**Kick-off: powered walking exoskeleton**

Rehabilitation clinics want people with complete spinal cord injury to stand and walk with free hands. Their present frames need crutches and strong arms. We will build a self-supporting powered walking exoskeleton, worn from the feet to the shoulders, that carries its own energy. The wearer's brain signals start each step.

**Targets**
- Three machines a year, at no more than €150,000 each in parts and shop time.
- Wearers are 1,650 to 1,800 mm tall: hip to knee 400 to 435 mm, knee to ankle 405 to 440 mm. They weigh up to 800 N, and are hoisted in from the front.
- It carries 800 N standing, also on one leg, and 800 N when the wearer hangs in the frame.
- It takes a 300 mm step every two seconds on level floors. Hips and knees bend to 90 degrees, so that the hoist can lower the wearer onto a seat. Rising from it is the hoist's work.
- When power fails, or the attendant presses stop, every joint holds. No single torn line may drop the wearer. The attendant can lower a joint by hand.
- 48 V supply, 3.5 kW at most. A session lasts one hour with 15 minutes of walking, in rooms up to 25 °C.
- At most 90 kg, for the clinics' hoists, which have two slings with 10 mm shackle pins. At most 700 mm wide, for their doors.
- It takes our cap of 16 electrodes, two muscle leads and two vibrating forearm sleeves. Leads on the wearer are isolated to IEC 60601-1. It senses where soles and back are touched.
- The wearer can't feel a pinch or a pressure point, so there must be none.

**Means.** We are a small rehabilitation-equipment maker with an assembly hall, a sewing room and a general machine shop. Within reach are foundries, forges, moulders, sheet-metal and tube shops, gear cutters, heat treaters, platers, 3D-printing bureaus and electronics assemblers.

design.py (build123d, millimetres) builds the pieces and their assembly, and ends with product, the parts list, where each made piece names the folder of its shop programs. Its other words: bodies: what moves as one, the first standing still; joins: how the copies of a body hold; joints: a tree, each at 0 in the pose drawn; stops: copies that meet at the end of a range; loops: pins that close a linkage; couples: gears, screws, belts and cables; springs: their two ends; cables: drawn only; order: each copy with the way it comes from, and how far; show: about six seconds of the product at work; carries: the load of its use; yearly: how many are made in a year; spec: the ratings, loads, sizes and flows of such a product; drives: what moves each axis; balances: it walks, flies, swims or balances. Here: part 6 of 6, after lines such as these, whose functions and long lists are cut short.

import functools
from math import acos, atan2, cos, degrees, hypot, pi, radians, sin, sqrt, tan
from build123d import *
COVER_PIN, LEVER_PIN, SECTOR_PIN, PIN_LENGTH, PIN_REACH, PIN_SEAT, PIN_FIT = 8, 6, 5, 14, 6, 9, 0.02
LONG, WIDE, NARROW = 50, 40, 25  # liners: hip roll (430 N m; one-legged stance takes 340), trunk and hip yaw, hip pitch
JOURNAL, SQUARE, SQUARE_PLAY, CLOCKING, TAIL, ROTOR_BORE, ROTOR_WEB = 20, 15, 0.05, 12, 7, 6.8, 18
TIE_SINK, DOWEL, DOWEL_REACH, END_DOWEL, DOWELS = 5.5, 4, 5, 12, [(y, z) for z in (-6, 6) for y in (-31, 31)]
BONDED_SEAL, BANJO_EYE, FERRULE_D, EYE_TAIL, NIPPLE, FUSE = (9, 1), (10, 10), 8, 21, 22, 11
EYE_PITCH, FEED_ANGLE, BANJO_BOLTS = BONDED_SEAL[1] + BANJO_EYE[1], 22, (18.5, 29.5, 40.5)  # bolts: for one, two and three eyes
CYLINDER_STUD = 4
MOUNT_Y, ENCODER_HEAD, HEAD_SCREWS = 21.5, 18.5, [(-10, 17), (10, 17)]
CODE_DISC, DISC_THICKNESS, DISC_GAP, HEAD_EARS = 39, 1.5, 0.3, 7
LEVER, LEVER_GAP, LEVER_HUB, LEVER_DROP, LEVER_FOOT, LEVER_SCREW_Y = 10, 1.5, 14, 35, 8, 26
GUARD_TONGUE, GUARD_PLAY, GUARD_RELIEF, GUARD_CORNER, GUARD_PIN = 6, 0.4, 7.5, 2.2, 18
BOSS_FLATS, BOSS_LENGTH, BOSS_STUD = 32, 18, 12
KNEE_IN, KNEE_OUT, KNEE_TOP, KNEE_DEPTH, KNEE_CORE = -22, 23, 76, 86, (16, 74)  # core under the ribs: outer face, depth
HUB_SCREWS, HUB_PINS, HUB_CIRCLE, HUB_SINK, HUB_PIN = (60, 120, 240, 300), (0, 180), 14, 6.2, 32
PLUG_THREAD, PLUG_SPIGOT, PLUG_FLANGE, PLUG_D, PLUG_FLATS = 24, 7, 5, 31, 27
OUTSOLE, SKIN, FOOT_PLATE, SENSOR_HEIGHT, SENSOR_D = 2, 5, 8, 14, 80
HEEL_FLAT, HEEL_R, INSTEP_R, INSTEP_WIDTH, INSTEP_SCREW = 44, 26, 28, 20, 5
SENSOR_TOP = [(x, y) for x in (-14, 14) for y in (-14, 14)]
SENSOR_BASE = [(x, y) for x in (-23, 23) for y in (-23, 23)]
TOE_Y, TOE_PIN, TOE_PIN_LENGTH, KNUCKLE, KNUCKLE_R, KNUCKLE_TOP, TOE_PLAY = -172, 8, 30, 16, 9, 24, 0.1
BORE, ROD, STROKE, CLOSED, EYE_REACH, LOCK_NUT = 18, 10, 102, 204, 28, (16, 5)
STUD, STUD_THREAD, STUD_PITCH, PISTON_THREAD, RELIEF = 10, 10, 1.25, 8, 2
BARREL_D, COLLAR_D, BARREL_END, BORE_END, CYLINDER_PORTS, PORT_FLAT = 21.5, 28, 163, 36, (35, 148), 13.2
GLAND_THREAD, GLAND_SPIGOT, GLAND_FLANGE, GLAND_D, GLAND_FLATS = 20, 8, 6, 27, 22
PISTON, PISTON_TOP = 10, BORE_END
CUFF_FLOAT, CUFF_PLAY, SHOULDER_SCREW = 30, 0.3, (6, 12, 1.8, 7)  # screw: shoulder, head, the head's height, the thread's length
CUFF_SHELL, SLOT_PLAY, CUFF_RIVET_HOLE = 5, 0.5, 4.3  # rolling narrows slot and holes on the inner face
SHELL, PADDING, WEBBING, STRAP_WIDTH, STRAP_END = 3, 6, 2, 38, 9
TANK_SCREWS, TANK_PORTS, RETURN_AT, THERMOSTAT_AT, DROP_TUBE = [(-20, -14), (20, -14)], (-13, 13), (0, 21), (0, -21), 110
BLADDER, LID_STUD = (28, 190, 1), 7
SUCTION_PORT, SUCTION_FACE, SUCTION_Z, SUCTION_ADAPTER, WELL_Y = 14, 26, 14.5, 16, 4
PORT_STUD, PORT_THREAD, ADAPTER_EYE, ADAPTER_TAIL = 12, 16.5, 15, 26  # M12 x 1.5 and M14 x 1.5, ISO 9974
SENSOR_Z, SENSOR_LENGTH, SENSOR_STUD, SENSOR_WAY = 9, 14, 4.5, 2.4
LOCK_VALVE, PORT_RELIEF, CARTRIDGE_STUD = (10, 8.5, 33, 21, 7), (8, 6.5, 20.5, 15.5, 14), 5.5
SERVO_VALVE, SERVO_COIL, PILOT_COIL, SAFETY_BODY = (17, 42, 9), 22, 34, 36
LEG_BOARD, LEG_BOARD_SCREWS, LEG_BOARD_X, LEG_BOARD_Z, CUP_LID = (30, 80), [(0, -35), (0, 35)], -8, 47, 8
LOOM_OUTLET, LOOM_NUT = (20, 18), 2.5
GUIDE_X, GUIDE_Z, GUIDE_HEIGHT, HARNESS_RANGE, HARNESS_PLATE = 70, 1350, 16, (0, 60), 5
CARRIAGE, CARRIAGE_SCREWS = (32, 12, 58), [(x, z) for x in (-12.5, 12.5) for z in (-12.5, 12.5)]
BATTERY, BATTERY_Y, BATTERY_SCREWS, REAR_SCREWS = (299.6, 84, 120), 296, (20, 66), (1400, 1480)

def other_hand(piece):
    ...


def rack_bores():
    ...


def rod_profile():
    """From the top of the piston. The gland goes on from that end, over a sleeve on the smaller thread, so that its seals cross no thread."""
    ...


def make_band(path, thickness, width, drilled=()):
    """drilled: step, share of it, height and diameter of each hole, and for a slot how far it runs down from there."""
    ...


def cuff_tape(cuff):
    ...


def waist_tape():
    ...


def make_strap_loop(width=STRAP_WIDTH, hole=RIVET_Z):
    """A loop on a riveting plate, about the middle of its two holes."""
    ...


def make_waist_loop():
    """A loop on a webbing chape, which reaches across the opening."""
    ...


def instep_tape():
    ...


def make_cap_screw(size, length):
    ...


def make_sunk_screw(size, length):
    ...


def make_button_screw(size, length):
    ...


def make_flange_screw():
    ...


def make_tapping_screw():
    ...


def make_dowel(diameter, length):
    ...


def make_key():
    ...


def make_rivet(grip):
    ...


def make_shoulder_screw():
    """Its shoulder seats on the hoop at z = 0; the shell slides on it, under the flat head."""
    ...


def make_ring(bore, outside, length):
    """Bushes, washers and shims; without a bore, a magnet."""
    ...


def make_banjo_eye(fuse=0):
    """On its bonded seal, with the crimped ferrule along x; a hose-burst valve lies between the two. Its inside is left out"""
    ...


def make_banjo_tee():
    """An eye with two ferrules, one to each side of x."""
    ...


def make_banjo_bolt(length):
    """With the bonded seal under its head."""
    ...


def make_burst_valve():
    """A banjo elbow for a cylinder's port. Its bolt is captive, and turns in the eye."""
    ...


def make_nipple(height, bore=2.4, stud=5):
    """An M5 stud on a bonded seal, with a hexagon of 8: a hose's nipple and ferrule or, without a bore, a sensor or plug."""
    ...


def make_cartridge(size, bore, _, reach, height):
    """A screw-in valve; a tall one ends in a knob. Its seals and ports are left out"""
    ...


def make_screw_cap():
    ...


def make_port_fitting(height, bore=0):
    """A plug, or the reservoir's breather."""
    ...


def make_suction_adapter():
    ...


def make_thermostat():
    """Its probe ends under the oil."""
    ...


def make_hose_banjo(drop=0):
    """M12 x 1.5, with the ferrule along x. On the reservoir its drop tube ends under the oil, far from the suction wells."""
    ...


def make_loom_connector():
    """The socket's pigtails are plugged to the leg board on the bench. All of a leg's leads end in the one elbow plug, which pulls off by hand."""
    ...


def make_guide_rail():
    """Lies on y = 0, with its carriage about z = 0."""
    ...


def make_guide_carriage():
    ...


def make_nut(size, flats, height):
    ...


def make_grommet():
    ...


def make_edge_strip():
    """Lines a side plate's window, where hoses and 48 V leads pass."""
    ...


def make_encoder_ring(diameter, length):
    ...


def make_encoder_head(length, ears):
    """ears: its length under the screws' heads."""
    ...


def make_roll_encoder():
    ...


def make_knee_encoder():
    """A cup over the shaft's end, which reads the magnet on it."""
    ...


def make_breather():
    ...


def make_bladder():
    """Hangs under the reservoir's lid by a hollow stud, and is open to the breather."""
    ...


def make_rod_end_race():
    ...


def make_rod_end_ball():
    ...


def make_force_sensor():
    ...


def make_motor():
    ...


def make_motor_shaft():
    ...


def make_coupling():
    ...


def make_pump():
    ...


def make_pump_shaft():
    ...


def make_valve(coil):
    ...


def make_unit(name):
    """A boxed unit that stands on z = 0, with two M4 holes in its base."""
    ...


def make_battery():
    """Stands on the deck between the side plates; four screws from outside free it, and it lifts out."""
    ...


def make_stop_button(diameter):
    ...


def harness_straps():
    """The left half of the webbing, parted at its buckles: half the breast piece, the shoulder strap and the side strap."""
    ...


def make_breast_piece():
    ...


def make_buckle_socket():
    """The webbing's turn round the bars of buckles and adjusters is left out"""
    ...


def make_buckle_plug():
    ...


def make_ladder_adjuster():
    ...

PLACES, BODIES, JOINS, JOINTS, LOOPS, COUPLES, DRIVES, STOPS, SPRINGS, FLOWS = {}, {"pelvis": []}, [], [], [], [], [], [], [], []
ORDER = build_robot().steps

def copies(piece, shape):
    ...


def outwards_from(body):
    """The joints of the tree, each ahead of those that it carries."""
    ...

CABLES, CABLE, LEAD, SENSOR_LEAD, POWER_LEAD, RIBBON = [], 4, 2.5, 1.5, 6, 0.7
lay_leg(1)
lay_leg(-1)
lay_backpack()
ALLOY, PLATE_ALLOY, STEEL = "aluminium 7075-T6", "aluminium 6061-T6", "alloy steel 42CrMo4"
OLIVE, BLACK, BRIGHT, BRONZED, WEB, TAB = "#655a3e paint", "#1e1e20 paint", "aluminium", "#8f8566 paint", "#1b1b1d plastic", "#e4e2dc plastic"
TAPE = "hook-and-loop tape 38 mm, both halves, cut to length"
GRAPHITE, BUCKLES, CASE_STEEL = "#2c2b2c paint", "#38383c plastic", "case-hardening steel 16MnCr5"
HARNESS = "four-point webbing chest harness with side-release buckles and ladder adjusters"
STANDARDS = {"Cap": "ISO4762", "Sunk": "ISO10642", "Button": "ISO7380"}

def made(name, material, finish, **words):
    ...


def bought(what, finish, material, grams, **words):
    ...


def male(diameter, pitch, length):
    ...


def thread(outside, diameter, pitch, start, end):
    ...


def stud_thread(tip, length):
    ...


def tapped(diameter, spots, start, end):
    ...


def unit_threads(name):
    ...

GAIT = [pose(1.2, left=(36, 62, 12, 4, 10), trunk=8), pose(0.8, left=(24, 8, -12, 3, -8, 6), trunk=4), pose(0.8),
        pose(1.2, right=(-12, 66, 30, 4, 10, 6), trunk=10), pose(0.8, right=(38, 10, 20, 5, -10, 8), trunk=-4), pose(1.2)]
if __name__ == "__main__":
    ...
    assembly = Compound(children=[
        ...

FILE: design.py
        *copies("Short dowel", make_dowel(DOWEL, NARROW + 2 * DOWEL_REACH)),  # Short dowel
        *copies("Toe pin", make_dowel(TOE_PIN, TOE_PIN_LENGTH)),  # Toe pin
        *copies("Cover dowel", make_dowel(COVER_PIN, PIN_LENGTH)),  # Cover dowel
        *copies("Lever dowel", make_dowel(LEVER_PIN, PIN_LENGTH)),  # Lever dowel
        *copies("Sector dowel", make_dowel(SECTOR_PIN, PIN_LENGTH)),  # Sector dowel
        *copies("End dowel", make_dowel(DOWEL, END_DOWEL)),  # End dowel
        *copies("Hub dowel", make_dowel(LEVER_PIN, HUB_PIN)),  # Hub dowel
        *copies("Guard pin", make_dowel(DOWEL, GUARD_PIN)),  # Guard pin
        *copies("Rivet", make_rivet(SHELL + WEBBING)),  # Rivet
        *copies("Cuff rivet", make_rivet(CUFF_SHELL + WEBBING)),  # Cuff rivet
        *copies("Shell rivet", make_rivet(SHELL)),  # Shell rivet
        *copies("Magnet", make_ring(0, 6, 3)),  # Magnet
        *copies("Key", make_key()),  # Key
        *copies("Shoulder screw", make_shoulder_screw()),  # Shoulder screw
        *copies("Flange screw", make_flange_screw()),  # Flange screw

        *copies("Banjo fitting", make_banjo_eye()),  # Banjo fitting
        *copies("Banjo spacer", make_ring(5.1, BANJO_EYE[0], EYE_PITCH)),  # Banjo spacer
        *copies("Banjo tee", make_banjo_tee()),  # Banjo tee
        *copies("Banjo bolt", make_banjo_bolt(BANJO_BOLTS[0])),  # Banjo bolt
        *copies("Double banjo bolt", make_banjo_bolt(BANJO_BOLTS[1])),  # Double banjo bolt
        *copies("Triple banjo bolt", make_banjo_bolt(BANJO_BOLTS[2])),  # Triple banjo bolt
        *copies("Hose nipple", make_nipple(NIPPLE)),  # Hose nipple
        *copies("Burst valve", make_burst_valve()),  # Burst valve
        *copies("Chain burst valve", make_banjo_eye(FUSE)),  # Chain burst valve
        *copies("Roll burst valve", make_banjo_eye(FUSE)),  # Roll burst valve
        *copies("Yaw burst valve", make_banjo_eye(FUSE)),  # Yaw burst valve
        *copies("Trunk burst valve", make_nipple(NIPPLE + FUSE)),  # Trunk burst valve
        *copies("Port plug", make_port_fitting(4.5)),  # Port plug
        *copies("Small plug", make_nipple(5, 0, SENSOR_STUD)),  # Small plug
        *copies("Cavity plug", make_cartridge(*LOCK_VALVE[:3], CARTRIDGE_STUD, 4)),  # Cavity plug
        *copies("Hose adapter", make_hose_banjo()),  # Hose adapter
        *copies("Suction adapter", make_suction_adapter()),  # Suction adapter
        *copies("Oil thermostat", make_thermostat()),  # Oil thermostat
        *copies("Return fitting", make_hose_banjo(DROP_TUBE)),  # Return fitting
        *copies("Breather", make_breather()),  # Breather
        *copies("Bladder", make_bladder()),  # Bladder
        *copies("Loom connector", make_loom_connector()),  # Loom connector
        *copies("Connector nut", make_nut(16, 19, LOOM_NUT)),  # Connector nut
        *copies("Grommet", make_grommet()),  # Grommet
        *copies("Edge strip", make_edge_strip()),  # Edge strip
        *copies("Encoder ring", make_encoder_ring(2 * LEVER_HUB, TAIL)),  # Encoder ring
        *copies("Code disc", make_encoder_ring(CODE_DISC, DISC_THICKNESS)),  # Code disc
        *copies("Encoder head", make_encoder_head(ENCODER_HEAD, ENCODER_HEAD)),  # Encoder head
        *copies("Stage encoder head", make_encoder_head(LEVER_GAP + LEVER - DISC_GAP, HEAD_EARS)),  # Stage encoder head
        *copies("Roll encoder", make_roll_encoder()),  # Roll encoder
        *copies("Knee encoder", make_knee_encoder()),  # Knee encoder
        *copies("Rod end race", make_rod_end_race()),  # Rod end race
        *copies("Rod end ball", make_rod_end_ball()),  # Rod end ball
        *copies("Force sensor", make_force_sensor()),  # Force sensor
        *copies("Motor", make_motor()),  # Motor
        *copies("Motor shaft", make_motor_shaft()),  # Motor shaft
        *copies("Pump", make_pump()),  # Pump
        *copies("Pump shaft", make_pump_shaft()),  # Pump shaft
        *copies("Coupling", make_coupling()),  # Coupling
        *copies("Holding valve", make_cartridge(*LOCK_VALVE)),  # Holding valve
        *copies("Port relief", make_cartridge(*PORT_RELIEF)),  # Port relief
        *copies("Pressure sensor", make_nipple(SENSOR_LENGTH, 0, SENSOR_STUD)),  # Pressure sensor
        *copies("Servo valve", make_valve(SERVO_COIL)),  # Servo valve
        *copies("Pilot valve", make_valve(PILOT_COIL)),  # Pilot valve
        *copies("Relief valve", make_unit("Relief valve")),  # Relief valve
        *copies("Battery", make_battery()),  # Battery
        *copies("Computer", make_unit("Computer")),  # Computer
        *copies("Gyroscope unit", make_unit("Gyroscope unit")),  # Gyroscope unit
        *copies("Accumulator", make_unit("Accumulator")),  # Accumulator
        *copies("Oil filter", make_unit("Oil filter")),  # Oil filter
        *copies("Oil cooler", make_unit("Oil cooler")),  # Oil cooler
        *copies("Stop station", make_unit("Stop station")),  # Stop station
        *copies("Motor controller", make_unit("Motor controller")),  # Motor controller
        *copies("Power switch unit", make_unit("Power switch unit")),  # Power switch unit
        *copies("EEG amplifier", make_unit("EEG amplifier")),  # EEG amplifier
        *copies("Feedback driver", make_unit("Feedback driver")),  # Feedback driver
        *copies("Stop button", make_stop_button(40)),  # Stop button
        *copies("Breast piece", make_breast_piece()),  # Breast piece
        *copies("Left shoulder strap", harness_straps()[1]),  # Left shoulder strap
        *copies("Right shoulder strap", other_hand(harness_straps()[1])),  # Right shoulder strap
        *copies("Left side strap", harness_straps()[2]),  # Left side strap
        *copies("Right side strap", other_hand(harness_straps()[2])),  # Right side strap
        *copies("Buckle socket", make_buckle_socket()),  # Buckle socket
        *copies("Buckle plug", make_buckle_plug()),  # Buckle plug
        *copies("Ladder adjuster", make_ladder_adjuster()),  # Ladder adjuster
        *copies("Guide rail", make_guide_rail()),  # Guide rail
        *copies("Guide carriage", make_guide_carriage()),  # Guide carriage
        *copies("Strap loop", make_strap_loop()),  # Strap loop
        *copies("Instep loop", make_strap_loop(INSTEP_WIDTH, INSTEP_SCREW)),  # Instep loop
        *copies("Waist loop", make_waist_loop()),  # Waist loop
        *copies("Instep hook tape", make_band(*instep_tape())),  # Instep hook tape
        *copies("Waist hook tape", make_band(*waist_tape())),  # Waist hook tape
        *copies("Shin hook tape", make_band(*cuff_tape("Shin"))),  # Shin hook tape
        *copies("Calf hook tape", make_band(*cuff_tape("Calf"))),  # Calf hook tape
        *copies("Lower thigh hook tape", make_band(*cuff_tape("Lower thigh"))),  # Lower thigh hook tape
        *copies("Upper thigh hook tape", make_band(*cuff_tape("Upper thigh"))),  # Upper thigh hook tape
        *copies("Tapping screw", make_tapping_screw()),  # Tapping screw
        *copies("Cover screw", make_cap_screw(4, 6)),  # Cover screw
        *copies("Button screw M3x6", make_button_screw(3, 6)),  # Button screw M3x6
        *copies("Screw cap", make_screw_cap()),  # Screw cap
        *copies("Button screw M4x8", make_button_screw(4, 8)),  # Button screw M4x8
        *copies("Button screw M4x10", make_button_screw(4, 10)),  # Button screw M4x10
        *copies("Button screw M4x12", make_button_screw(4, 12)),  # Button screw M4x12
        *copies("Button screw M4x16", make_button_screw(4, 16)),  # Button screw M4x16
        *copies("Button screw M5x12", make_button_screw(5, 12)),  # Button screw M5x12
        *copies("Button screw M5x16", make_button_screw(5, 16)),  # Button screw M5x16
        *copies("Cap screw M3x12", make_cap_screw(3, 12)),  # Cap screw M3x12
        *copies("Cap screw M3x16", make_cap_screw(3, 16)),  # Cap screw M3x16
        *copies("Cap screw M3x25", make_cap_screw(3, 25)),  # Cap screw M3x25
        *copies("Cap screw M4x14", make_cap_screw(4, 14)),  # Cap screw M4x14
        *copies("Cap screw M4x16", make_cap_screw(4, 16)),  # Cap screw M4x16
        *copies("Button screw M4x30", make_button_screw(4, 30)),  # Button screw M4x30
        *copies("Cap screw M4x25", make_cap_screw(4, 25)),  # Cap screw M4x25
        *copies("Cap screw M4x35", make_cap_screw(4, 35)),  # Cap screw M4x35
        *copies("Cap screw M5x12", make_cap_screw(5, 12)),  # Cap screw M5x12
        *copies("Cap screw M5x16", make_cap_screw(5, 16)),  # Cap screw M5x16
        *copies("Cap screw M5x20", make_cap_screw(5, 20)),  # Cap screw M5x20
        *copies("Cap screw M5x25", make_cap_screw(5, 25)),  # Cap screw M5x25
        *copies("Cap screw M5x30", make_cap_screw(5, 30)),  # Cap screw M5x30
        *copies("Cap screw M5x45", make_cap_screw(5, 45)),  # Cap screw M5x45
        *copies("Cap screw M5x60", make_cap_screw(5, 60)),  # Cap screw M5x60
        *copies("Cap screw M5x70", make_cap_screw(5, 70)),  # Cap screw M5x70
        *copies("Cap screw M6x20", make_cap_screw(6, 20)),  # Cap screw M6x20
        *copies("Cap screw M6x30", make_cap_screw(6, 30)),  # Cap screw M6x30
        *copies("Cap screw M8x35", make_cap_screw(8, 35)),  # Cap screw M8x35
        *copies("Sunk screw M4x16", make_sunk_screw(4, 16)),  # Sunk screw M4x16
        *copies("Sunk screw M5x16", make_sunk_screw(5, 16)),  # Sunk screw M5x16
        *copies("Sunk screw M5x20", make_sunk_screw(5, 20)),  # Sunk screw M5x20
        *copies("Sunk screw M6x16", make_sunk_screw(6, 16)),  # Sunk screw M6x16
        *copies("Sunk screw M6x20", make_sunk_screw(6, 20)),  # Sunk screw M6x20
        *copies("Sunk screw M6x35", make_sunk_screw(6, 35)),  # Sunk screw M6x35
        *copies("Sunk screw M6x40", make_sunk_screw(6, 40)),  # Sunk screw M6x40
    ])

product = {
    "name": "Walk Again hydraulic walking exoskeleton",
    "yearly": 3,
    "pieces": {
        "Wide liner": made("Wide liner", ALLOY, BLACK),
        "Long liner": made("Long liner", ALLOY, BLACK),
        "Narrow liner": made("Narrow liner", ALLOY, BLACK),
        "Port plate": made("Port plate", ALLOY, BLACK),
        "End plate": made("End plate", ALLOY, BLACK),
        "Wide rotor": made("Wide rotor", STEEL, "blackened steel"),
        "Long rotor": made("Long rotor", STEEL, "blackened steel"),
        "Narrow rotor": made("Narrow rotor", STEEL, "blackened steel"),
        "Lever": made("Lever", STEEL, "zinc steel"),
        "Yaw lever": made("Yaw lever", STEEL, "zinc steel"),
        "Yaw thrust lever": made("Yaw thrust lever", STEEL, "zinc steel"),
        "Roll lever": made("Roll lever", STEEL, "zinc steel"),
        "Thrust ring": made("Thrust ring", "phosphor bronze", "bronze"),
        "Hip stage plate": made("Hip stage plate", ALLOY, OLIVE),
        "Fixed sector": made("Fixed sector", STEEL, BRONZED),
        "Rotor sector": made("Rotor sector", STEEL, BRONZED),
        "Guard link": made("Guard link", ALLOY, BRONZED),
        "Guard mount": made("Guard mount", ALLOY, BRIGHT),
        "Left hip housing": made("Left hip housing", ALLOY, OLIVE),
        "Right hip housing": made("Right hip housing", ALLOY, OLIVE),
        "Hip stop": made("Hip stop", ALLOY, BLACK),
        "Roll stop": made("Roll stop", ALLOY, BLACK),
        "Yaw stop": made("Yaw stop", ALLOY, BLACK),
        "Trunk stop": made("Trunk stop", ALLOY, BLACK),
        "Clamp plate": made("Clamp plate", STEEL, "blackened steel"),
        "Skin carrier": made("Skin carrier", "ABS", "black plastic"),
        "Harness frame": made("Harness frame", ALLOY, BLACK),
        "Shoulder bar": made("Shoulder bar", PLATE_ALLOY, BRIGHT),
        "Chest bar": made("Chest bar", PLATE_ALLOY, BRIGHT),
        "Roll cap": made("Roll cap", ALLOY, BRIGHT),
        "Roll boss": made("Roll boss", STEEL, "blackened steel", threads=[thread(True, 8, 1.25, (0, 0, -RELIEF), (0, 0, -BOSS_STUD))]),
        "Hip yoke": made("Hip yoke", ALLOY, BRIGHT),
        "Pelvic plate": made("Pelvic plate", ALLOY, BRIGHT),
        "Waist bracket": made("Waist bracket", ALLOY, BRIGHT),
        "Left thigh link": made("Left thigh link", ALLOY, OLIVE),
        "Right thigh link": made("Right thigh link", ALLOY, OLIVE),
        "Thigh cup": made("Thigh cup", ALLOY, OLIVE),
        "Knee block": made("Knee block", ALLOY, GRAPHITE, threads=tapped(PLUG_THREAD, rack_bores(), KNEE_TOP, KNEE_TOP - PLUG_SPIGOT - 2)),
        "Knee rack": made("Knee rack", CASE_STEEL, "blackened steel"),
        "Knee pinion": made("Knee pinion", CASE_STEEL, "blackened steel"),
        "Knee shaft": made("Knee shaft", STEEL, "blackened steel"),
        "Knee bush": made("Knee bush", "phosphor bronze", "bronze"),
        "Knee plug": made("Knee plug", STEEL, "zinc steel", threads=[thread(True, PLUG_THREAD, 1, (0, 0, -RELIEF), (0, 0, -PLUG_SPIGOT))]),
        "Knee lever": made("Knee lever", ALLOY, BRIGHT),
        "Left shank link": made("Left shank link", ALLOY, OLIVE),
        "Right shank link": made("Right shank link", ALLOY, OLIVE),
        "Ankle plate": made("Ankle plate", ALLOY, BRONZED),
        "Ankle cheek": made("Ankle cheek", ALLOY, BRONZED),
        "Thigh slider": made("Thigh slider", ALLOY, OLIVE),
        "Shank head": made("Shank head", ALLOY, OLIVE),
        "Board carrier": made("Board carrier", "PETG", "#5f563c plastic"),
        "Hose comb": made("Hose comb", "PETG", "black plastic"),
        "Shank comb": made("Shank comb", "PETG", "black plastic"),
        "Ankle cross": made("Ankle cross", STEEL, "blackened steel"),
        "Ankle axle": made("Ankle axle", STEEL, "blackened steel"),
        "Roll pin": made("Roll pin", STEEL, "blackened steel"),
        "Foot bracket": made("Foot bracket", ALLOY, BRONZED),
        "Ankle pad": made("Ankle pad", "foam", "#45444a plastic"),
        "Rod post": made("Rod post", STEEL, "zinc steel"),
        "Lever post": made("Lever post", STEEL, "zinc steel"),
        "Cylinder barrel": made("Cylinder barrel", STEEL, BLACK, threads=tapped(GLAND_THREAD, [(0, 0)], -BARREL_END, 10 - BARREL_END) + [stud_thread(STUD - EYE_REACH, RELIEF - STUD)]),
        "Cylinder gland": made("Cylinder gland", "phosphor bronze", BLACK, threads=[thread(True, GLAND_THREAD, 1, (0, 0, 2), (0, 0, GLAND_SPIGOT))]),
        "Piston rod": made("Piston rod", STEEL, "chrome", threads=[male(PISTON_THREAD, 1, PISTON - RELIEF), stud_thread(rod_profile()[-1][1], STUD + LOCK_NUT[1])]),
        "Piston": made("Piston", "phosphor bronze", "bronze", threads=tapped(PISTON_THREAD, [(0, 0)], 0, -PISTON)),
        "Rod end": made("Rod end", STEEL, "zinc steel", threads=tapped(STUD_THREAD, [(0, 0)], -EYE_REACH, STUD + 2 - EYE_REACH)),
        "Shoe plate": made("Shoe plate", ALLOY, OLIVE),
        "Sole plate": made("Sole plate", ALLOY, BLACK),
        "Toe plate": made("Toe plate", ALLOY, BLACK),
        "Toe tread": made("Toe tread", "rubber", "black rubber"),
        "Sole tread": made("Sole tread", "rubber", "black rubber"),
        "Outsole": made("Outsole", "rubber", "clear"),
        "Toe outsole": made("Toe outsole", "rubber", "clear"),
        "Spine": made("Spine", ALLOY, OLIVE),
        "Shelf": made("Shelf", PLATE_ALLOY, BLACK),
        "Back plate": made("Back plate", PLATE_ALLOY, BLACK),
        "Side plate": made("Side plate", PLATE_ALLOY, BLACK),
        "Battery deck": made("Battery deck", PLATE_ALLOY, BLACK),
        "Rear plate": made("Rear plate", PLATE_ALLOY, BLACK),
        "Pump carrier": made("Pump carrier", PLATE_ALLOY, BRIGHT),
        "Manifold": made("Manifold", ALLOY, BRIGHT),
        "Reservoir base": made("Reservoir base", PLATE_ALLOY, BRIGHT),
        "Reservoir tube": made("Reservoir tube", PLATE_ALLOY, BRIGHT),
        "Reservoir lid": made("Reservoir lid", PLATE_ALLOY, BRIGHT),
        "Valve case": made("Valve case", "PETG", "dark grey plastic"),
        "Valve case lid": made("Valve case lid", "ABS", "dark grey plastic"),
        "Valve board": made("Valve board", "FR4", "green plastic"),
        "Leg board": made("Leg board", "FR4", "green plastic"),
        "Skin board": made("Skin board", "FR4", "green plastic"),
        "Skin cover": made("Skin cover", "silicone", "clear"),
        "Waist shell": made("Waist shell", "ABS", "#0c2aa6 plastic"),
        "Waist back": made("Waist back", "aluminium 5052-H32", BLACK),
        "Waist pad": made("Waist pad", "foam", "#45444a plastic"),
        "Waist back pad": made("Waist back pad", "foam", "#6d6c78 plastic"),
        "Waist strap": made("Waist strap", "fabric", WEB),
        "Waist tab": made("Waist tab", "leather", TAB),
        "Instep strap": made("Instep strap", "fabric", TAB),
        "Heel cup": made("Heel cup", "ABS", "black plastic"),
        "Toe spring": made("Toe spring", "stainless spring steel 301", "stainless steel", flexible=True),
        "Upper thigh hoop": made("Upper thigh hoop", ALLOY, BRIGHT),
        "Upper thigh shell": made("Upper thigh shell", PLATE_ALLOY, BLACK),
        "Upper thigh pad": made("Upper thigh pad", "foam", "#45444a plastic"),
        "Upper thigh strap": made("Upper thigh strap", "fabric", WEB),
        "Upper thigh tab": made("Upper thigh tab", "leather", TAB),
        "Lower thigh hoop": made("Lower thigh hoop", ALLOY, BRIGHT),
        "Lower thigh shell": made("Lower thigh shell", PLATE_ALLOY, BLACK),
        "Lower thigh pad": made("Lower thigh pad", "foam", "#45444a plastic"),
        "Lower thigh strap": made("Lower thigh strap", "fabric", WEB),
        "Lower thigh tab": made("Lower thigh tab", "leather", TAB),
        "Calf hoop": made("Calf hoop", ALLOY, BRIGHT),
        "Calf shell": made("Calf shell", PLATE_ALLOY, BLACK),
        "Calf pad": made("Calf pad", "foam", "#45444a plastic"),
        "Calf strap": made("Calf strap", "fabric", WEB),
        "Calf tab": made("Calf tab", "leather", TAB),
        "Shin hoop": made("Shin hoop", ALLOY, BRIGHT),
        "Shin shell": made("Shin shell", PLATE_ALLOY, BLACK),
        "Shin pad": made("Shin pad", "foam", "#45444a plastic"),
        "Shin strap": made("Shin strap", "fabric", WEB),
        "Shin tab": made("Shin tab", "leather", TAB),
        "Bush": bought("PTFE-lined plain bearing bush 20 x 23 x 10, ISO 3547", "bronze", "bronze", 8),
        "Roll bush": bought("PTFE-lined plain bearing bush 14 x 16 x 15, ISO 3547", "bronze", "bronze", 5),
        "Thrust washer": bought("PTFE-lined thrust washer 20 x 28 x 1", "bronze", "bronze", 2),
        "Post washer": bought("wide washer 4.3 x 12 x 1, ISO 7093", "stainless steel", "steel", 0.8),
        "Bar spacer": bought("spacer 5.3 x 10 x 3", "stainless steel", "steel", 1.3),
        "Circlip": bought("circlip 20 x 1.2, DIN 471", "blackened steel", "spring steel", 1.5),
        "Cheek spacer": bought("spacer 5.3 x 12 x 45", "black paint", "aluminium", 11),
        "Plate spacer": bought("spacer 5.3 x 12 x 30", "black paint", "aluminium", 7.4),
        "Guard spacer": bought("spacer 4.3 x 8 x 6", "stainless steel", "steel", 1.7),
        "Rod nut": {"bought": "ISO4035 M10x1.25"},
        "Hub seal": bought("rubber-energised PTFE hub and shaft seal 20 x 25 x 2.3, 250 bar", "white plastic", "PTFE", 0.9),
        "Piston seal": bought("piston glide ring 18 x 13.1 x 2.2, polyurethane on an NBR energiser, 250 bar, ISO 7425-1", "#2a8c82 plastic", "TPU", 0.3),
        "Rack seal": bought("piston glide ring 22 x 14.5 x 3.2, polyurethane on an NBR energiser, 250 bar, ISO 7425-1", "#2a8c82 plastic", "TPU", 0.8),
        "Rod seal": bought("stepped rod seal 10 x 14.9 x 2.2, polyurethane on an NBR energiser, 250 bar, ISO 7425-2", "#2a8c82 plastic", "TPU", 0.3),
        "Rod wiper": bought("double-lipped rod wiper seal 10 x 14.8 x 3.7, polyurethane", "#2a8c82 plastic", "TPU", 0.4),
        "Gland seal": {"bought": "ORING 21x1.5"},
        "Plug seal": {"bought": "ORING 25x1.5"},
        "Face seal": bought("O-ring 48 x 1.5, NBR 90", "black rubber", "rubber NBR", 0.4),
        "Long vane seal": bought("energised PTFE vane seal, U-shaped, 50 x 13 x 3.2", "white plastic", "PTFE", 1.4),
        "Long land seal": bought("energised PTFE seal strip 3.2 x 2.6 x 50", "white plastic", "PTFE", 1),
        "Wide vane seal": bought("energised PTFE vane seal, U-shaped, 40 x 13 x 3.2", "white plastic", "PTFE", 1.2),
        "Wide land seal": bought("energised PTFE seal strip 3.2 x 2.6 x 40", "white plastic", "PTFE", 0.8),
        "Narrow vane seal": bought("energised PTFE vane seal, U-shaped, 25 x 13 x 3.2", "white plastic", "PTFE", 0.9),
        "Narrow land seal": bought("energised PTFE seal strip 3.2 x 2.6 x 25", "white plastic", "PTFE", 0.5),
        "Long dowel": bought("hardened dowel pin 4 m6 x 50, ISO 8734", "stainless steel", "steel", 4.9),
        "Short dowel": bought("hardened dowel pin 4 m6 x 35, ISO 8734", "stainless steel", "steel", 3.4),
        "Toe pin": {"bought": "ISO2338 8x30"},
        "Cover dowel": bought("hardened dowel pin 8 m6 x 14, ISO 8734", "stainless steel", "steel", 5.5),
        "Lever dowel": bought("hardened dowel pin 6 m6 x 14, ISO 8734", "stainless steel", "steel", 3.1),
        "Sector dowel": bought("hardened dowel pin 5 m6 x 14, ISO 8734", "stainless steel", "steel", 2.2),
        "End dowel": bought("hardened dowel pin 4 m6 x 12, ISO 8734", "stainless steel", "steel", 1.2),
        "Hub dowel": bought("hardened dowel pin 6 m6 x 32, ISO 8734", "stainless steel", "steel", 7.1),
        "Guard pin": bought("hardened dowel pin 4 m6 x 18, ISO 8734", "stainless steel", "steel", 1.8),
        "Rivet": {"bought": "RIVET 4x5"},
        "Cuff rivet": {"bought": "RIVET 4x7"},
        "Shell rivet": {"bought": "RIVET 4x3"},
        "Magnet": {"bought": "MAGNET 6x3"},
        "Key": bought("parallel key 8 x 7 x 50, DIN 6885 A", "stainless steel", "steel", 21),
        "Shoulder screw": bought("low-head shoulder screw M4 x 7, shoulder 6 x 5.8", "stainless steel", "steel", 3.3, threads=[male(4, 0.7, SHOULDER_SCREW[3])]),
        "Flange screw": bought("flanged button head screw M8 x 12, ISO 7380-2", "stainless steel", "steel", 9, threads=[male(8, 1.25, 12)]),
        "Banjo fitting": bought("banjo eye 5 mm with crimped ferrule for DN2 hose, 250 bar, with bonded seal", "stainless steel", "steel", 6),
        "Banjo spacer": bought("blank banjo ring 5 mm, 250 bar, with bonded seal", "stainless steel", "steel", 4),
        "Banjo tee": bought("twin-outlet banjo eye 5 mm with crimped ferrules for DN2 hose, 250 bar, with bonded seal", "stainless steel", "steel", 9),
        "Banjo bolt": bought("high-tensile banjo bolt M5 x 18.5, 250 bar, with bonded seal", "stainless steel", "steel", 4, threads=[male(5, 0.8, BANJO_BOLTS[0])]),
        "Double banjo bolt": bought("high-tensile double banjo bolt M5 x 29.5, 250 bar, with bonded seal", "stainless steel", "steel", 5, threads=[male(5, 0.8, BANJO_BOLTS[1])]),
        "Triple banjo bolt": bought("high-tensile triple banjo bolt M5 x 40.5, 250 bar, with bonded seal", "stainless steel", "steel", 6, threads=[male(5, 0.8, BANJO_BOLTS[2])]),
        "Hose nipple": bought("swivel hose nipple M5 with crimped ferrule for DN3 hose, 250 bar, with bonded seal", "stainless steel", "steel", 5, threads=[male(5, 0.8, 5)]),
        "Burst valve": bought("banjo elbow M5 with captive bolt, hose-burst valve set to 3.5 L/min and ferrule for DN3 hose, 250 bar, with bonded seals", "stainless steel", "steel", 13.7, threads=[male(5, 0.8, CYLINDER_STUD)]),
        "Chain burst valve": bought("banjo eye 5 mm with hose-burst valve set to 2.5 L/min and ferrule for DN3 hose, 250 bar, with bonded seal", "stainless steel", "steel", 10),
        "Roll burst valve": bought("banjo eye 5 mm with hose-burst valve set to 2.2 L/min and ferrule for DN3 hose, 250 bar, with bonded seal", "stainless steel", "steel", 10),
        "Yaw burst valve": bought("banjo eye 5 mm with hose-burst valve set to 1.7 L/min and ferrule for DN3 hose, 250 bar, with bonded seal", "stainless steel", "steel", 10),
        "Trunk burst valve": bought("swivel hose nipple M5 with hose-burst valve set to 0.9 L/min, for DN3 hose, 250 bar, with bonded seal", "stainless steel", "steel", 9, threads=[male(5, 0.8, 5)]),
        "Port plug": bought("port plug M12 x 1.5 with seal, ISO 9974-4", "stainless steel", "steel", 14, threads=[male(12, 1.5, PORT_STUD)]),
        "Small plug": bought("port plug M5 with bonded seal", "stainless steel", "steel", 3, threads=[male(5, 0.8, SENSOR_STUD)]),
        "Cavity plug": bought("short cavity plug M10 x 1 with seal", "stainless steel", "steel", 7, threads=[male(10, 1, CARTRIDGE_STUD)]),
        "Hose adapter": bought("swivel banjo M12 x 1.5, ISO 9974, with ferrule for DN5 hose, 250 bar, with seals", "#1f6fd0 paint", "steel", 52, threads=[male(12, 1.5, PORT_STUD)]),
        "Suction adapter": bought("hose adapter M14 x 1.5, ISO 9974, for DN8 suction hose, with seal", "#1f6fd0 paint", "aluminium", 11, threads=[male(SUCTION_PORT, 1.5, PORT_STUD)]),
        "Oil thermostat": bought("oil temperature sensor Pt1000 with a cut-out contact that opens at 65 C, M12 x 1.5", "stainless steel", "steel", 40, threads=[male(12, 1.5, PORT_STUD)]),
        "Return fitting": bought("return banjo M12 x 1.5 with drop tube and diffuser", "#1f6fd0 paint", "aluminium", 28, threads=[male(12, 1.5, PORT_STUD)]),
        "Breather": bought("breather M12 x 1.5", "#2f9a48 plastic", "PA6", 6, threads=[male(12, 1.5, LID_STUD)]),
        "Bladder": bought("reservoir breather bladder 0.1 L on a hollow stud M12 x 1.5", "black rubber", "rubber NBR", 24, threads=[thread(True, 12, 1.5, (0, 0, 0), (0, 0, LID_STUD))]),
        "Loom connector": bought("32-pole keyed push-pull panel socket M16 with pigtails and elbow plug", "chrome", "brass", 55, threads=[male(16, 1, CUP_LID + LOOM_NUT)]),
        "Connector nut": bought("connector lock nut M16 x 1", "chrome", "brass", 3, threads=[thread(False, 16, 1, (0, 0, 0), (0, 0, LOOM_NUT))]),
        "Grommet": bought("rubber grommet for an 18 mm hole in 5 mm plate", "black rubber", "rubber EPDM", 2),
        "Edge strip": bought("rubber grommet strip for 5 mm plate, cut to length", "black rubber", "rubber EPDM", 4),
        "Encoder ring": bought("magnetic encoder ring 28 mm on a steel hub", "stainless steel", "steel", 20),
        "Encoder head": bought("off-axis absolute encoder read head 5 V, BiSS-C", "black plastic", "PA6", 7),
        "Code disc": bought("axial magnetic encoder disc 39 x 1.5", "stainless steel", "steel", 10),
        "Stage encoder head": bought("axial absolute encoder read head 5 V, BiSS-C, for a daisy chain", "black plastic", "PA6", 3),
        "Roll encoder": bought("on-axis magnetic encoder module 5 V, SSI", "black plastic", "PA6", 6),
        "Knee encoder": bought("on-axis magnetic encoder in a 44 mm cup, 5 V, SSI", "black plastic", "PA6", 12),
        "Rod end race": bought("spherical plain bearing GEH 10 C, 10 x 22 x 12, ISO 12240-1", "stainless steel", "steel", 8),
        "Rod end ball": bought("spherical plain bearing GEH 10 C, 10 x 22 x 12, ISO 12240-1", "chrome", "steel", 13),
        "Force sensor": bought("six-axis foot force sensor 80 x 14, 3 kN, 5 V", "aluminium", "aluminium", 260, threads=tapped(6, SENSOR_BASE, 0, 10) + tapped(6, SENSOR_TOP, SENSOR_HEIGHT, SENSOR_HEIGHT - 10)),
        "Motor": bought("brushless DC motor 48 V 1.5 kW, 2.4 N m at 6000 rpm", "black paint", "steel", 2500),
        "Motor shaft": bought("brushless DC motor 48 V 1.5 kW, 2.4 N m at 6000 rpm", "stainless steel", "steel", 65),
        "Pump": bought("gear pump 0.6 cm3, 6000 rpm, 250 bar, with check valve and 240 bar relief valve", "aluminium", "aluminium", 420),
        "Pump shaft": bought("gear pump 0.6 cm3, 6000 rpm, 250 bar, with check valve and 240 bar relief valve", "stainless steel", "steel", 34),
        "Coupling": bought("jaw coupling 25 x 26, 10 mm D bores, 9 N m", "aluminium", "aluminium", 28),
        "Holding valve": bought("miniature pilot-operated check valve cartridge M10 x 1, 7 L/min, 280 bar, pilot ratio 3 : 1", "stainless steel", "steel", 13, threads=[male(10, 1, CARTRIDGE_STUD)]),
        "Port relief": bought("miniature relief valve cartridge M8 x 1, adjustable 150 to 250 bar, with a knob that backs it off for lowering by hand", "stainless steel", "steel", 10, threads=[male(8, 1, CARTRIDGE_STUD)]),
        "Pressure sensor": bought("miniature pressure sensor M5, 300 bar, 5 V, with bonded seal", "stainless steel", "steel", 5, threads=[male(5, 0.8, SENSOR_STUD)]),
        "Servo valve": bought("miniature low-leakage servo valve 4 L/min, 280 bar, 10 mA, 0.15 L/min standing flow", "dark grey paint", "steel", 92),
        "Pilot valve": bought("miniature three-way piloting solenoid valve 24 V 8 W, 280 bar, vented when off", "stainless steel", "steel", 110),
        "Relief valve": bought("safety block: 225 bar relief valve, normally open dump valve 24 V 8 W and pressure sensor, 12 L/min", "aluminium", "aluminium", 340, threads=unit_threads("Relief valve")),
        "Battery": bought("cased lithium-ion battery pack 48 V 17 Ah with 125 A fuse, protection board and thermistor", "black plastic", "aluminium", 5400, threads=[thread(False, 5, 0.8, (s * BATTERY[0] / 2, 0, z), (s * (BATTERY[0] / 2 - 9), 0, z)) for s in (-1, 1) for z in BATTERY_SCREWS]),
        "Computer": bought("fanless computer 24 V 25 W with CAN and RS-485", "dark grey paint", "aluminium", 900, threads=unit_threads("Computer")),
        "Gyroscope unit": bought("inertial measuring unit 5 V", "#c8641e paint", "aluminium", 55, threads=unit_threads("Gyroscope unit")),
        "Accumulator": bought("piston accumulator 0.1 L, 250 bar", "black paint", "aluminium", 750, threads=unit_threads("Accumulator")),
        "Oil filter": bought("pressure filter 10 um, 280 bar, with bypass valve, two inlets, two outlets and an accumulator port", "aluminium", "aluminium", 330, threads=unit_threads("Oil filter")),
        "Oil cooler": bought("oil cooler 60 W/K on feet, with two guarded 120 mm fans 24 V 18 W", "black paint", "aluminium", 2200, threads=unit_threads("Oil cooler")),
        "Stop station": bought("emergency stop station, two normally closed contacts", "#e0b818 plastic", "aluminium", 90, threads=unit_threads("Stop station")),
        "Motor controller": bought("two-channel brushless motor controller 48 V 2 x 40 A, 75 A peak", "aluminium", "aluminium", 450, threads=unit_threads("Motor controller")),
        "Power switch unit": bought("power unit: 100 A fuse, 48 V safety contactor, isolated 24 V 150 W converter", "dark grey paint", "aluminium", 480, threads=unit_threads("Power switch unit")),
        "EEG amplifier": bought("isolated amplifier, 16 EEG and 2 EMG channels at 2000 Hz, 5 V, with sockets for cap and leads", "light grey plastic", "aluminium", 180, threads=unit_threads("EEG amplifier")),
        "Feedback driver": bought("six-channel vibrator driver 5 V, RS-485, with sockets for two forearm sleeves", "light grey plastic", "ABS", 45, threads=unit_threads("Feedback driver")),
        "Stop button": bought("emergency stop station, two normally closed contacts", "#c0281e plastic", "PA6", 15),
        "Breast piece": bought(HARNESS, WEB, "fabric", 14),
        "Left shoulder strap": bought(HARNESS, WEB, "fabric", 55),
        "Right shoulder strap": bought(HARNESS, WEB, "fabric", 55),
        "Left side strap": bought(HARNESS, WEB, "fabric", 25),
        "Right side strap": bought(HARNESS, WEB, "fabric", 25),
        "Buckle socket": bought(HARNESS, BUCKLES, "acetal (POM)", 9),
        "Buckle plug": bought(HARNESS, BUCKLES, "acetal (POM)", 5),
        "Ladder adjuster": bought(HARNESS, BUCKLES, "acetal (POM)", 3),
        "Guide rail": bought("miniature linear guide size 15, 148 mm rail with end stops and one long carriage", "stainless steel", "steel", 158),
        "Guide carriage": bought("miniature linear guide size 15, 148 mm rail with end stops and one long carriage", "stainless steel", "steel", 92,
                                 threads=[thread(False, 3, 0.5, (x, -GUIDE_HEIGHT, z), (x, 4.5 - GUIDE_HEIGHT, z)) for x, z in CARRIAGE_SCREWS]),
        "Strap loop": bought("steel strap loop 40 mm on a riveting plate", "black paint", "steel", 13),
        "Instep loop": bought("steel strap loop 22 mm on a riveting plate", "black paint", "steel", 8),
        "Waist loop": bought("webbing chape 38 mm with steel loop", WEB, "fabric", 14),
        "Instep hook tape": bought(TAPE, WEB, "fabric", 2),
        "Waist hook tape": bought(TAPE, WEB, "fabric", 4),
        "Shin hook tape": bought(TAPE, WEB, "fabric", 3),
        "Calf hook tape": bought(TAPE, WEB, "fabric", 3),
        "Lower thigh hook tape": bought(TAPE, WEB, "fabric", 3),
        "Upper thigh hook tape": bought(TAPE, WEB, "fabric", 3),
        "Tapping screw": {"bought": "TAPPING 2.9x9.5"},
        "Cover screw": {"bought": "ISO4762 M4x6", "finish": "stainless steel"},
        "Screw cap": bought("push-on cap for an M5 socket head", "#1f8fe6 plastic", "LDPE", 0.4),
        **{name: {"bought": f"{STANDARDS[name.split()[0]]} {name.split()[-1]}"} for name in PLACES if name.split()[0] in STANDARDS},
    },
    "bodies": BODIES,
    "joins": JOINS,
    "joints": outwards_from("pelvis"),
    "loops": LOOPS,
    "couples": COUPLES[::-1],
    "drives": DRIVES,
    "stops": STOPS,
    "springs": SPRINGS,
    # Oil, 210 bar: reservoir > pumps > filter and accumulator > manifolds > servo and holding valves > joints > cooler > reservoir.
    #   The pumps displace 7.2 L/min and deliver 6.3. The servo valves' pilot stages take 1.95, which leaves 4.35:
    #   a hip and a knee at top speed take 3.4, an ankle 3.9. The accumulator only bridges the motors' run-up.
    #   The motors turn only as fast as it takes to keep that pressure, so no oil goes over a relief valve in walking.
    #   Steady walking puts 1.9 kW into the oil, which the cooler sheds at 32 K over the room. The computer ends the walk at 60 C.
    #   Each pump has its own relief valve, the filter a bypass, and each work port a relief behind its holding valve.
    #   Each work hose ends in a burst valve, set to about 1.5 times its own joint's greatest flow.
    #   Hoses stand under "cables", and "flows" follows the oil only inside the actuators
    # 48 V, 100 A: battery > fuse and contactor in the power switch unit > motor controller > two motors (35 A each, 70 A to run up), on 10 mm2 leads.
    #   Three phase leads go to each motor, and the controller feeds and reads its Hall sensors.
    # 24 V, 6 A: converter in the power switch unit > computer (1 A), the cooler's fans (1.5 A) and two valve boards (0.7 A each).
    # Each valve board drives one leg's six servo valves (10 mA, filtered PWM on H-bridges), reads their pressure sensors, and switches one coil of 0.33 A:
    #   the left board the pilot valve, which opens all holding valves, and the right board the dump valve. Either coil locks the joints when it drops out.
    #   The left board's spare station drives the trunk; the right board's reads the supply's pressure.
    # 5 V, 1 A: a regulator on each valve board > yaw, roll and trunk encoders. The grey cable takes 24 V and RS-485 to each leg board,
    #   whose regulator feeds the encoders of ankle and knee and those of the hip's stages (a daisy chain),
    #   the force sensor and the sole's skin (RS-485), all through the loom connector.
    # The computer feeds and reads the gyroscopes, the EEG amplifier and the back's skin (RS-485), commands the valve boards and the feedback driver
    #   over RS-485, and the motor controller over CAN. The wearer's electrode cap and vibrating sleeves plug into amplifier and driver.
    # The attendant's stop button and the oil's cut-out are in series. Each opens the contactor and the valve boards' 24 V: the motors stop and the holding valves close.
    "cables": CABLES,
    "order": ORDER,
    "balances": True,  # by its controller; without power it hangs by slings from the side plates' eyes
    "carries": [{"on": ["Shoe plate-1", "Shoe plate-2"], "newtons": 800}],
    "show": [{**step, "move": step["move"] | {"lower pump": 720 * k, "upper pump": 720 * k}} for k, step in enumerate(GAIT, 1)],
    "spec": {"grams": 70000, "volts": 48, "watts": 3500, "flows": FLOWS,
             "loads": [{"on": "Waist back-1", "newtons": 800, "way": [0, 0, -1]}]},  # the wearer hanging in the frame
}
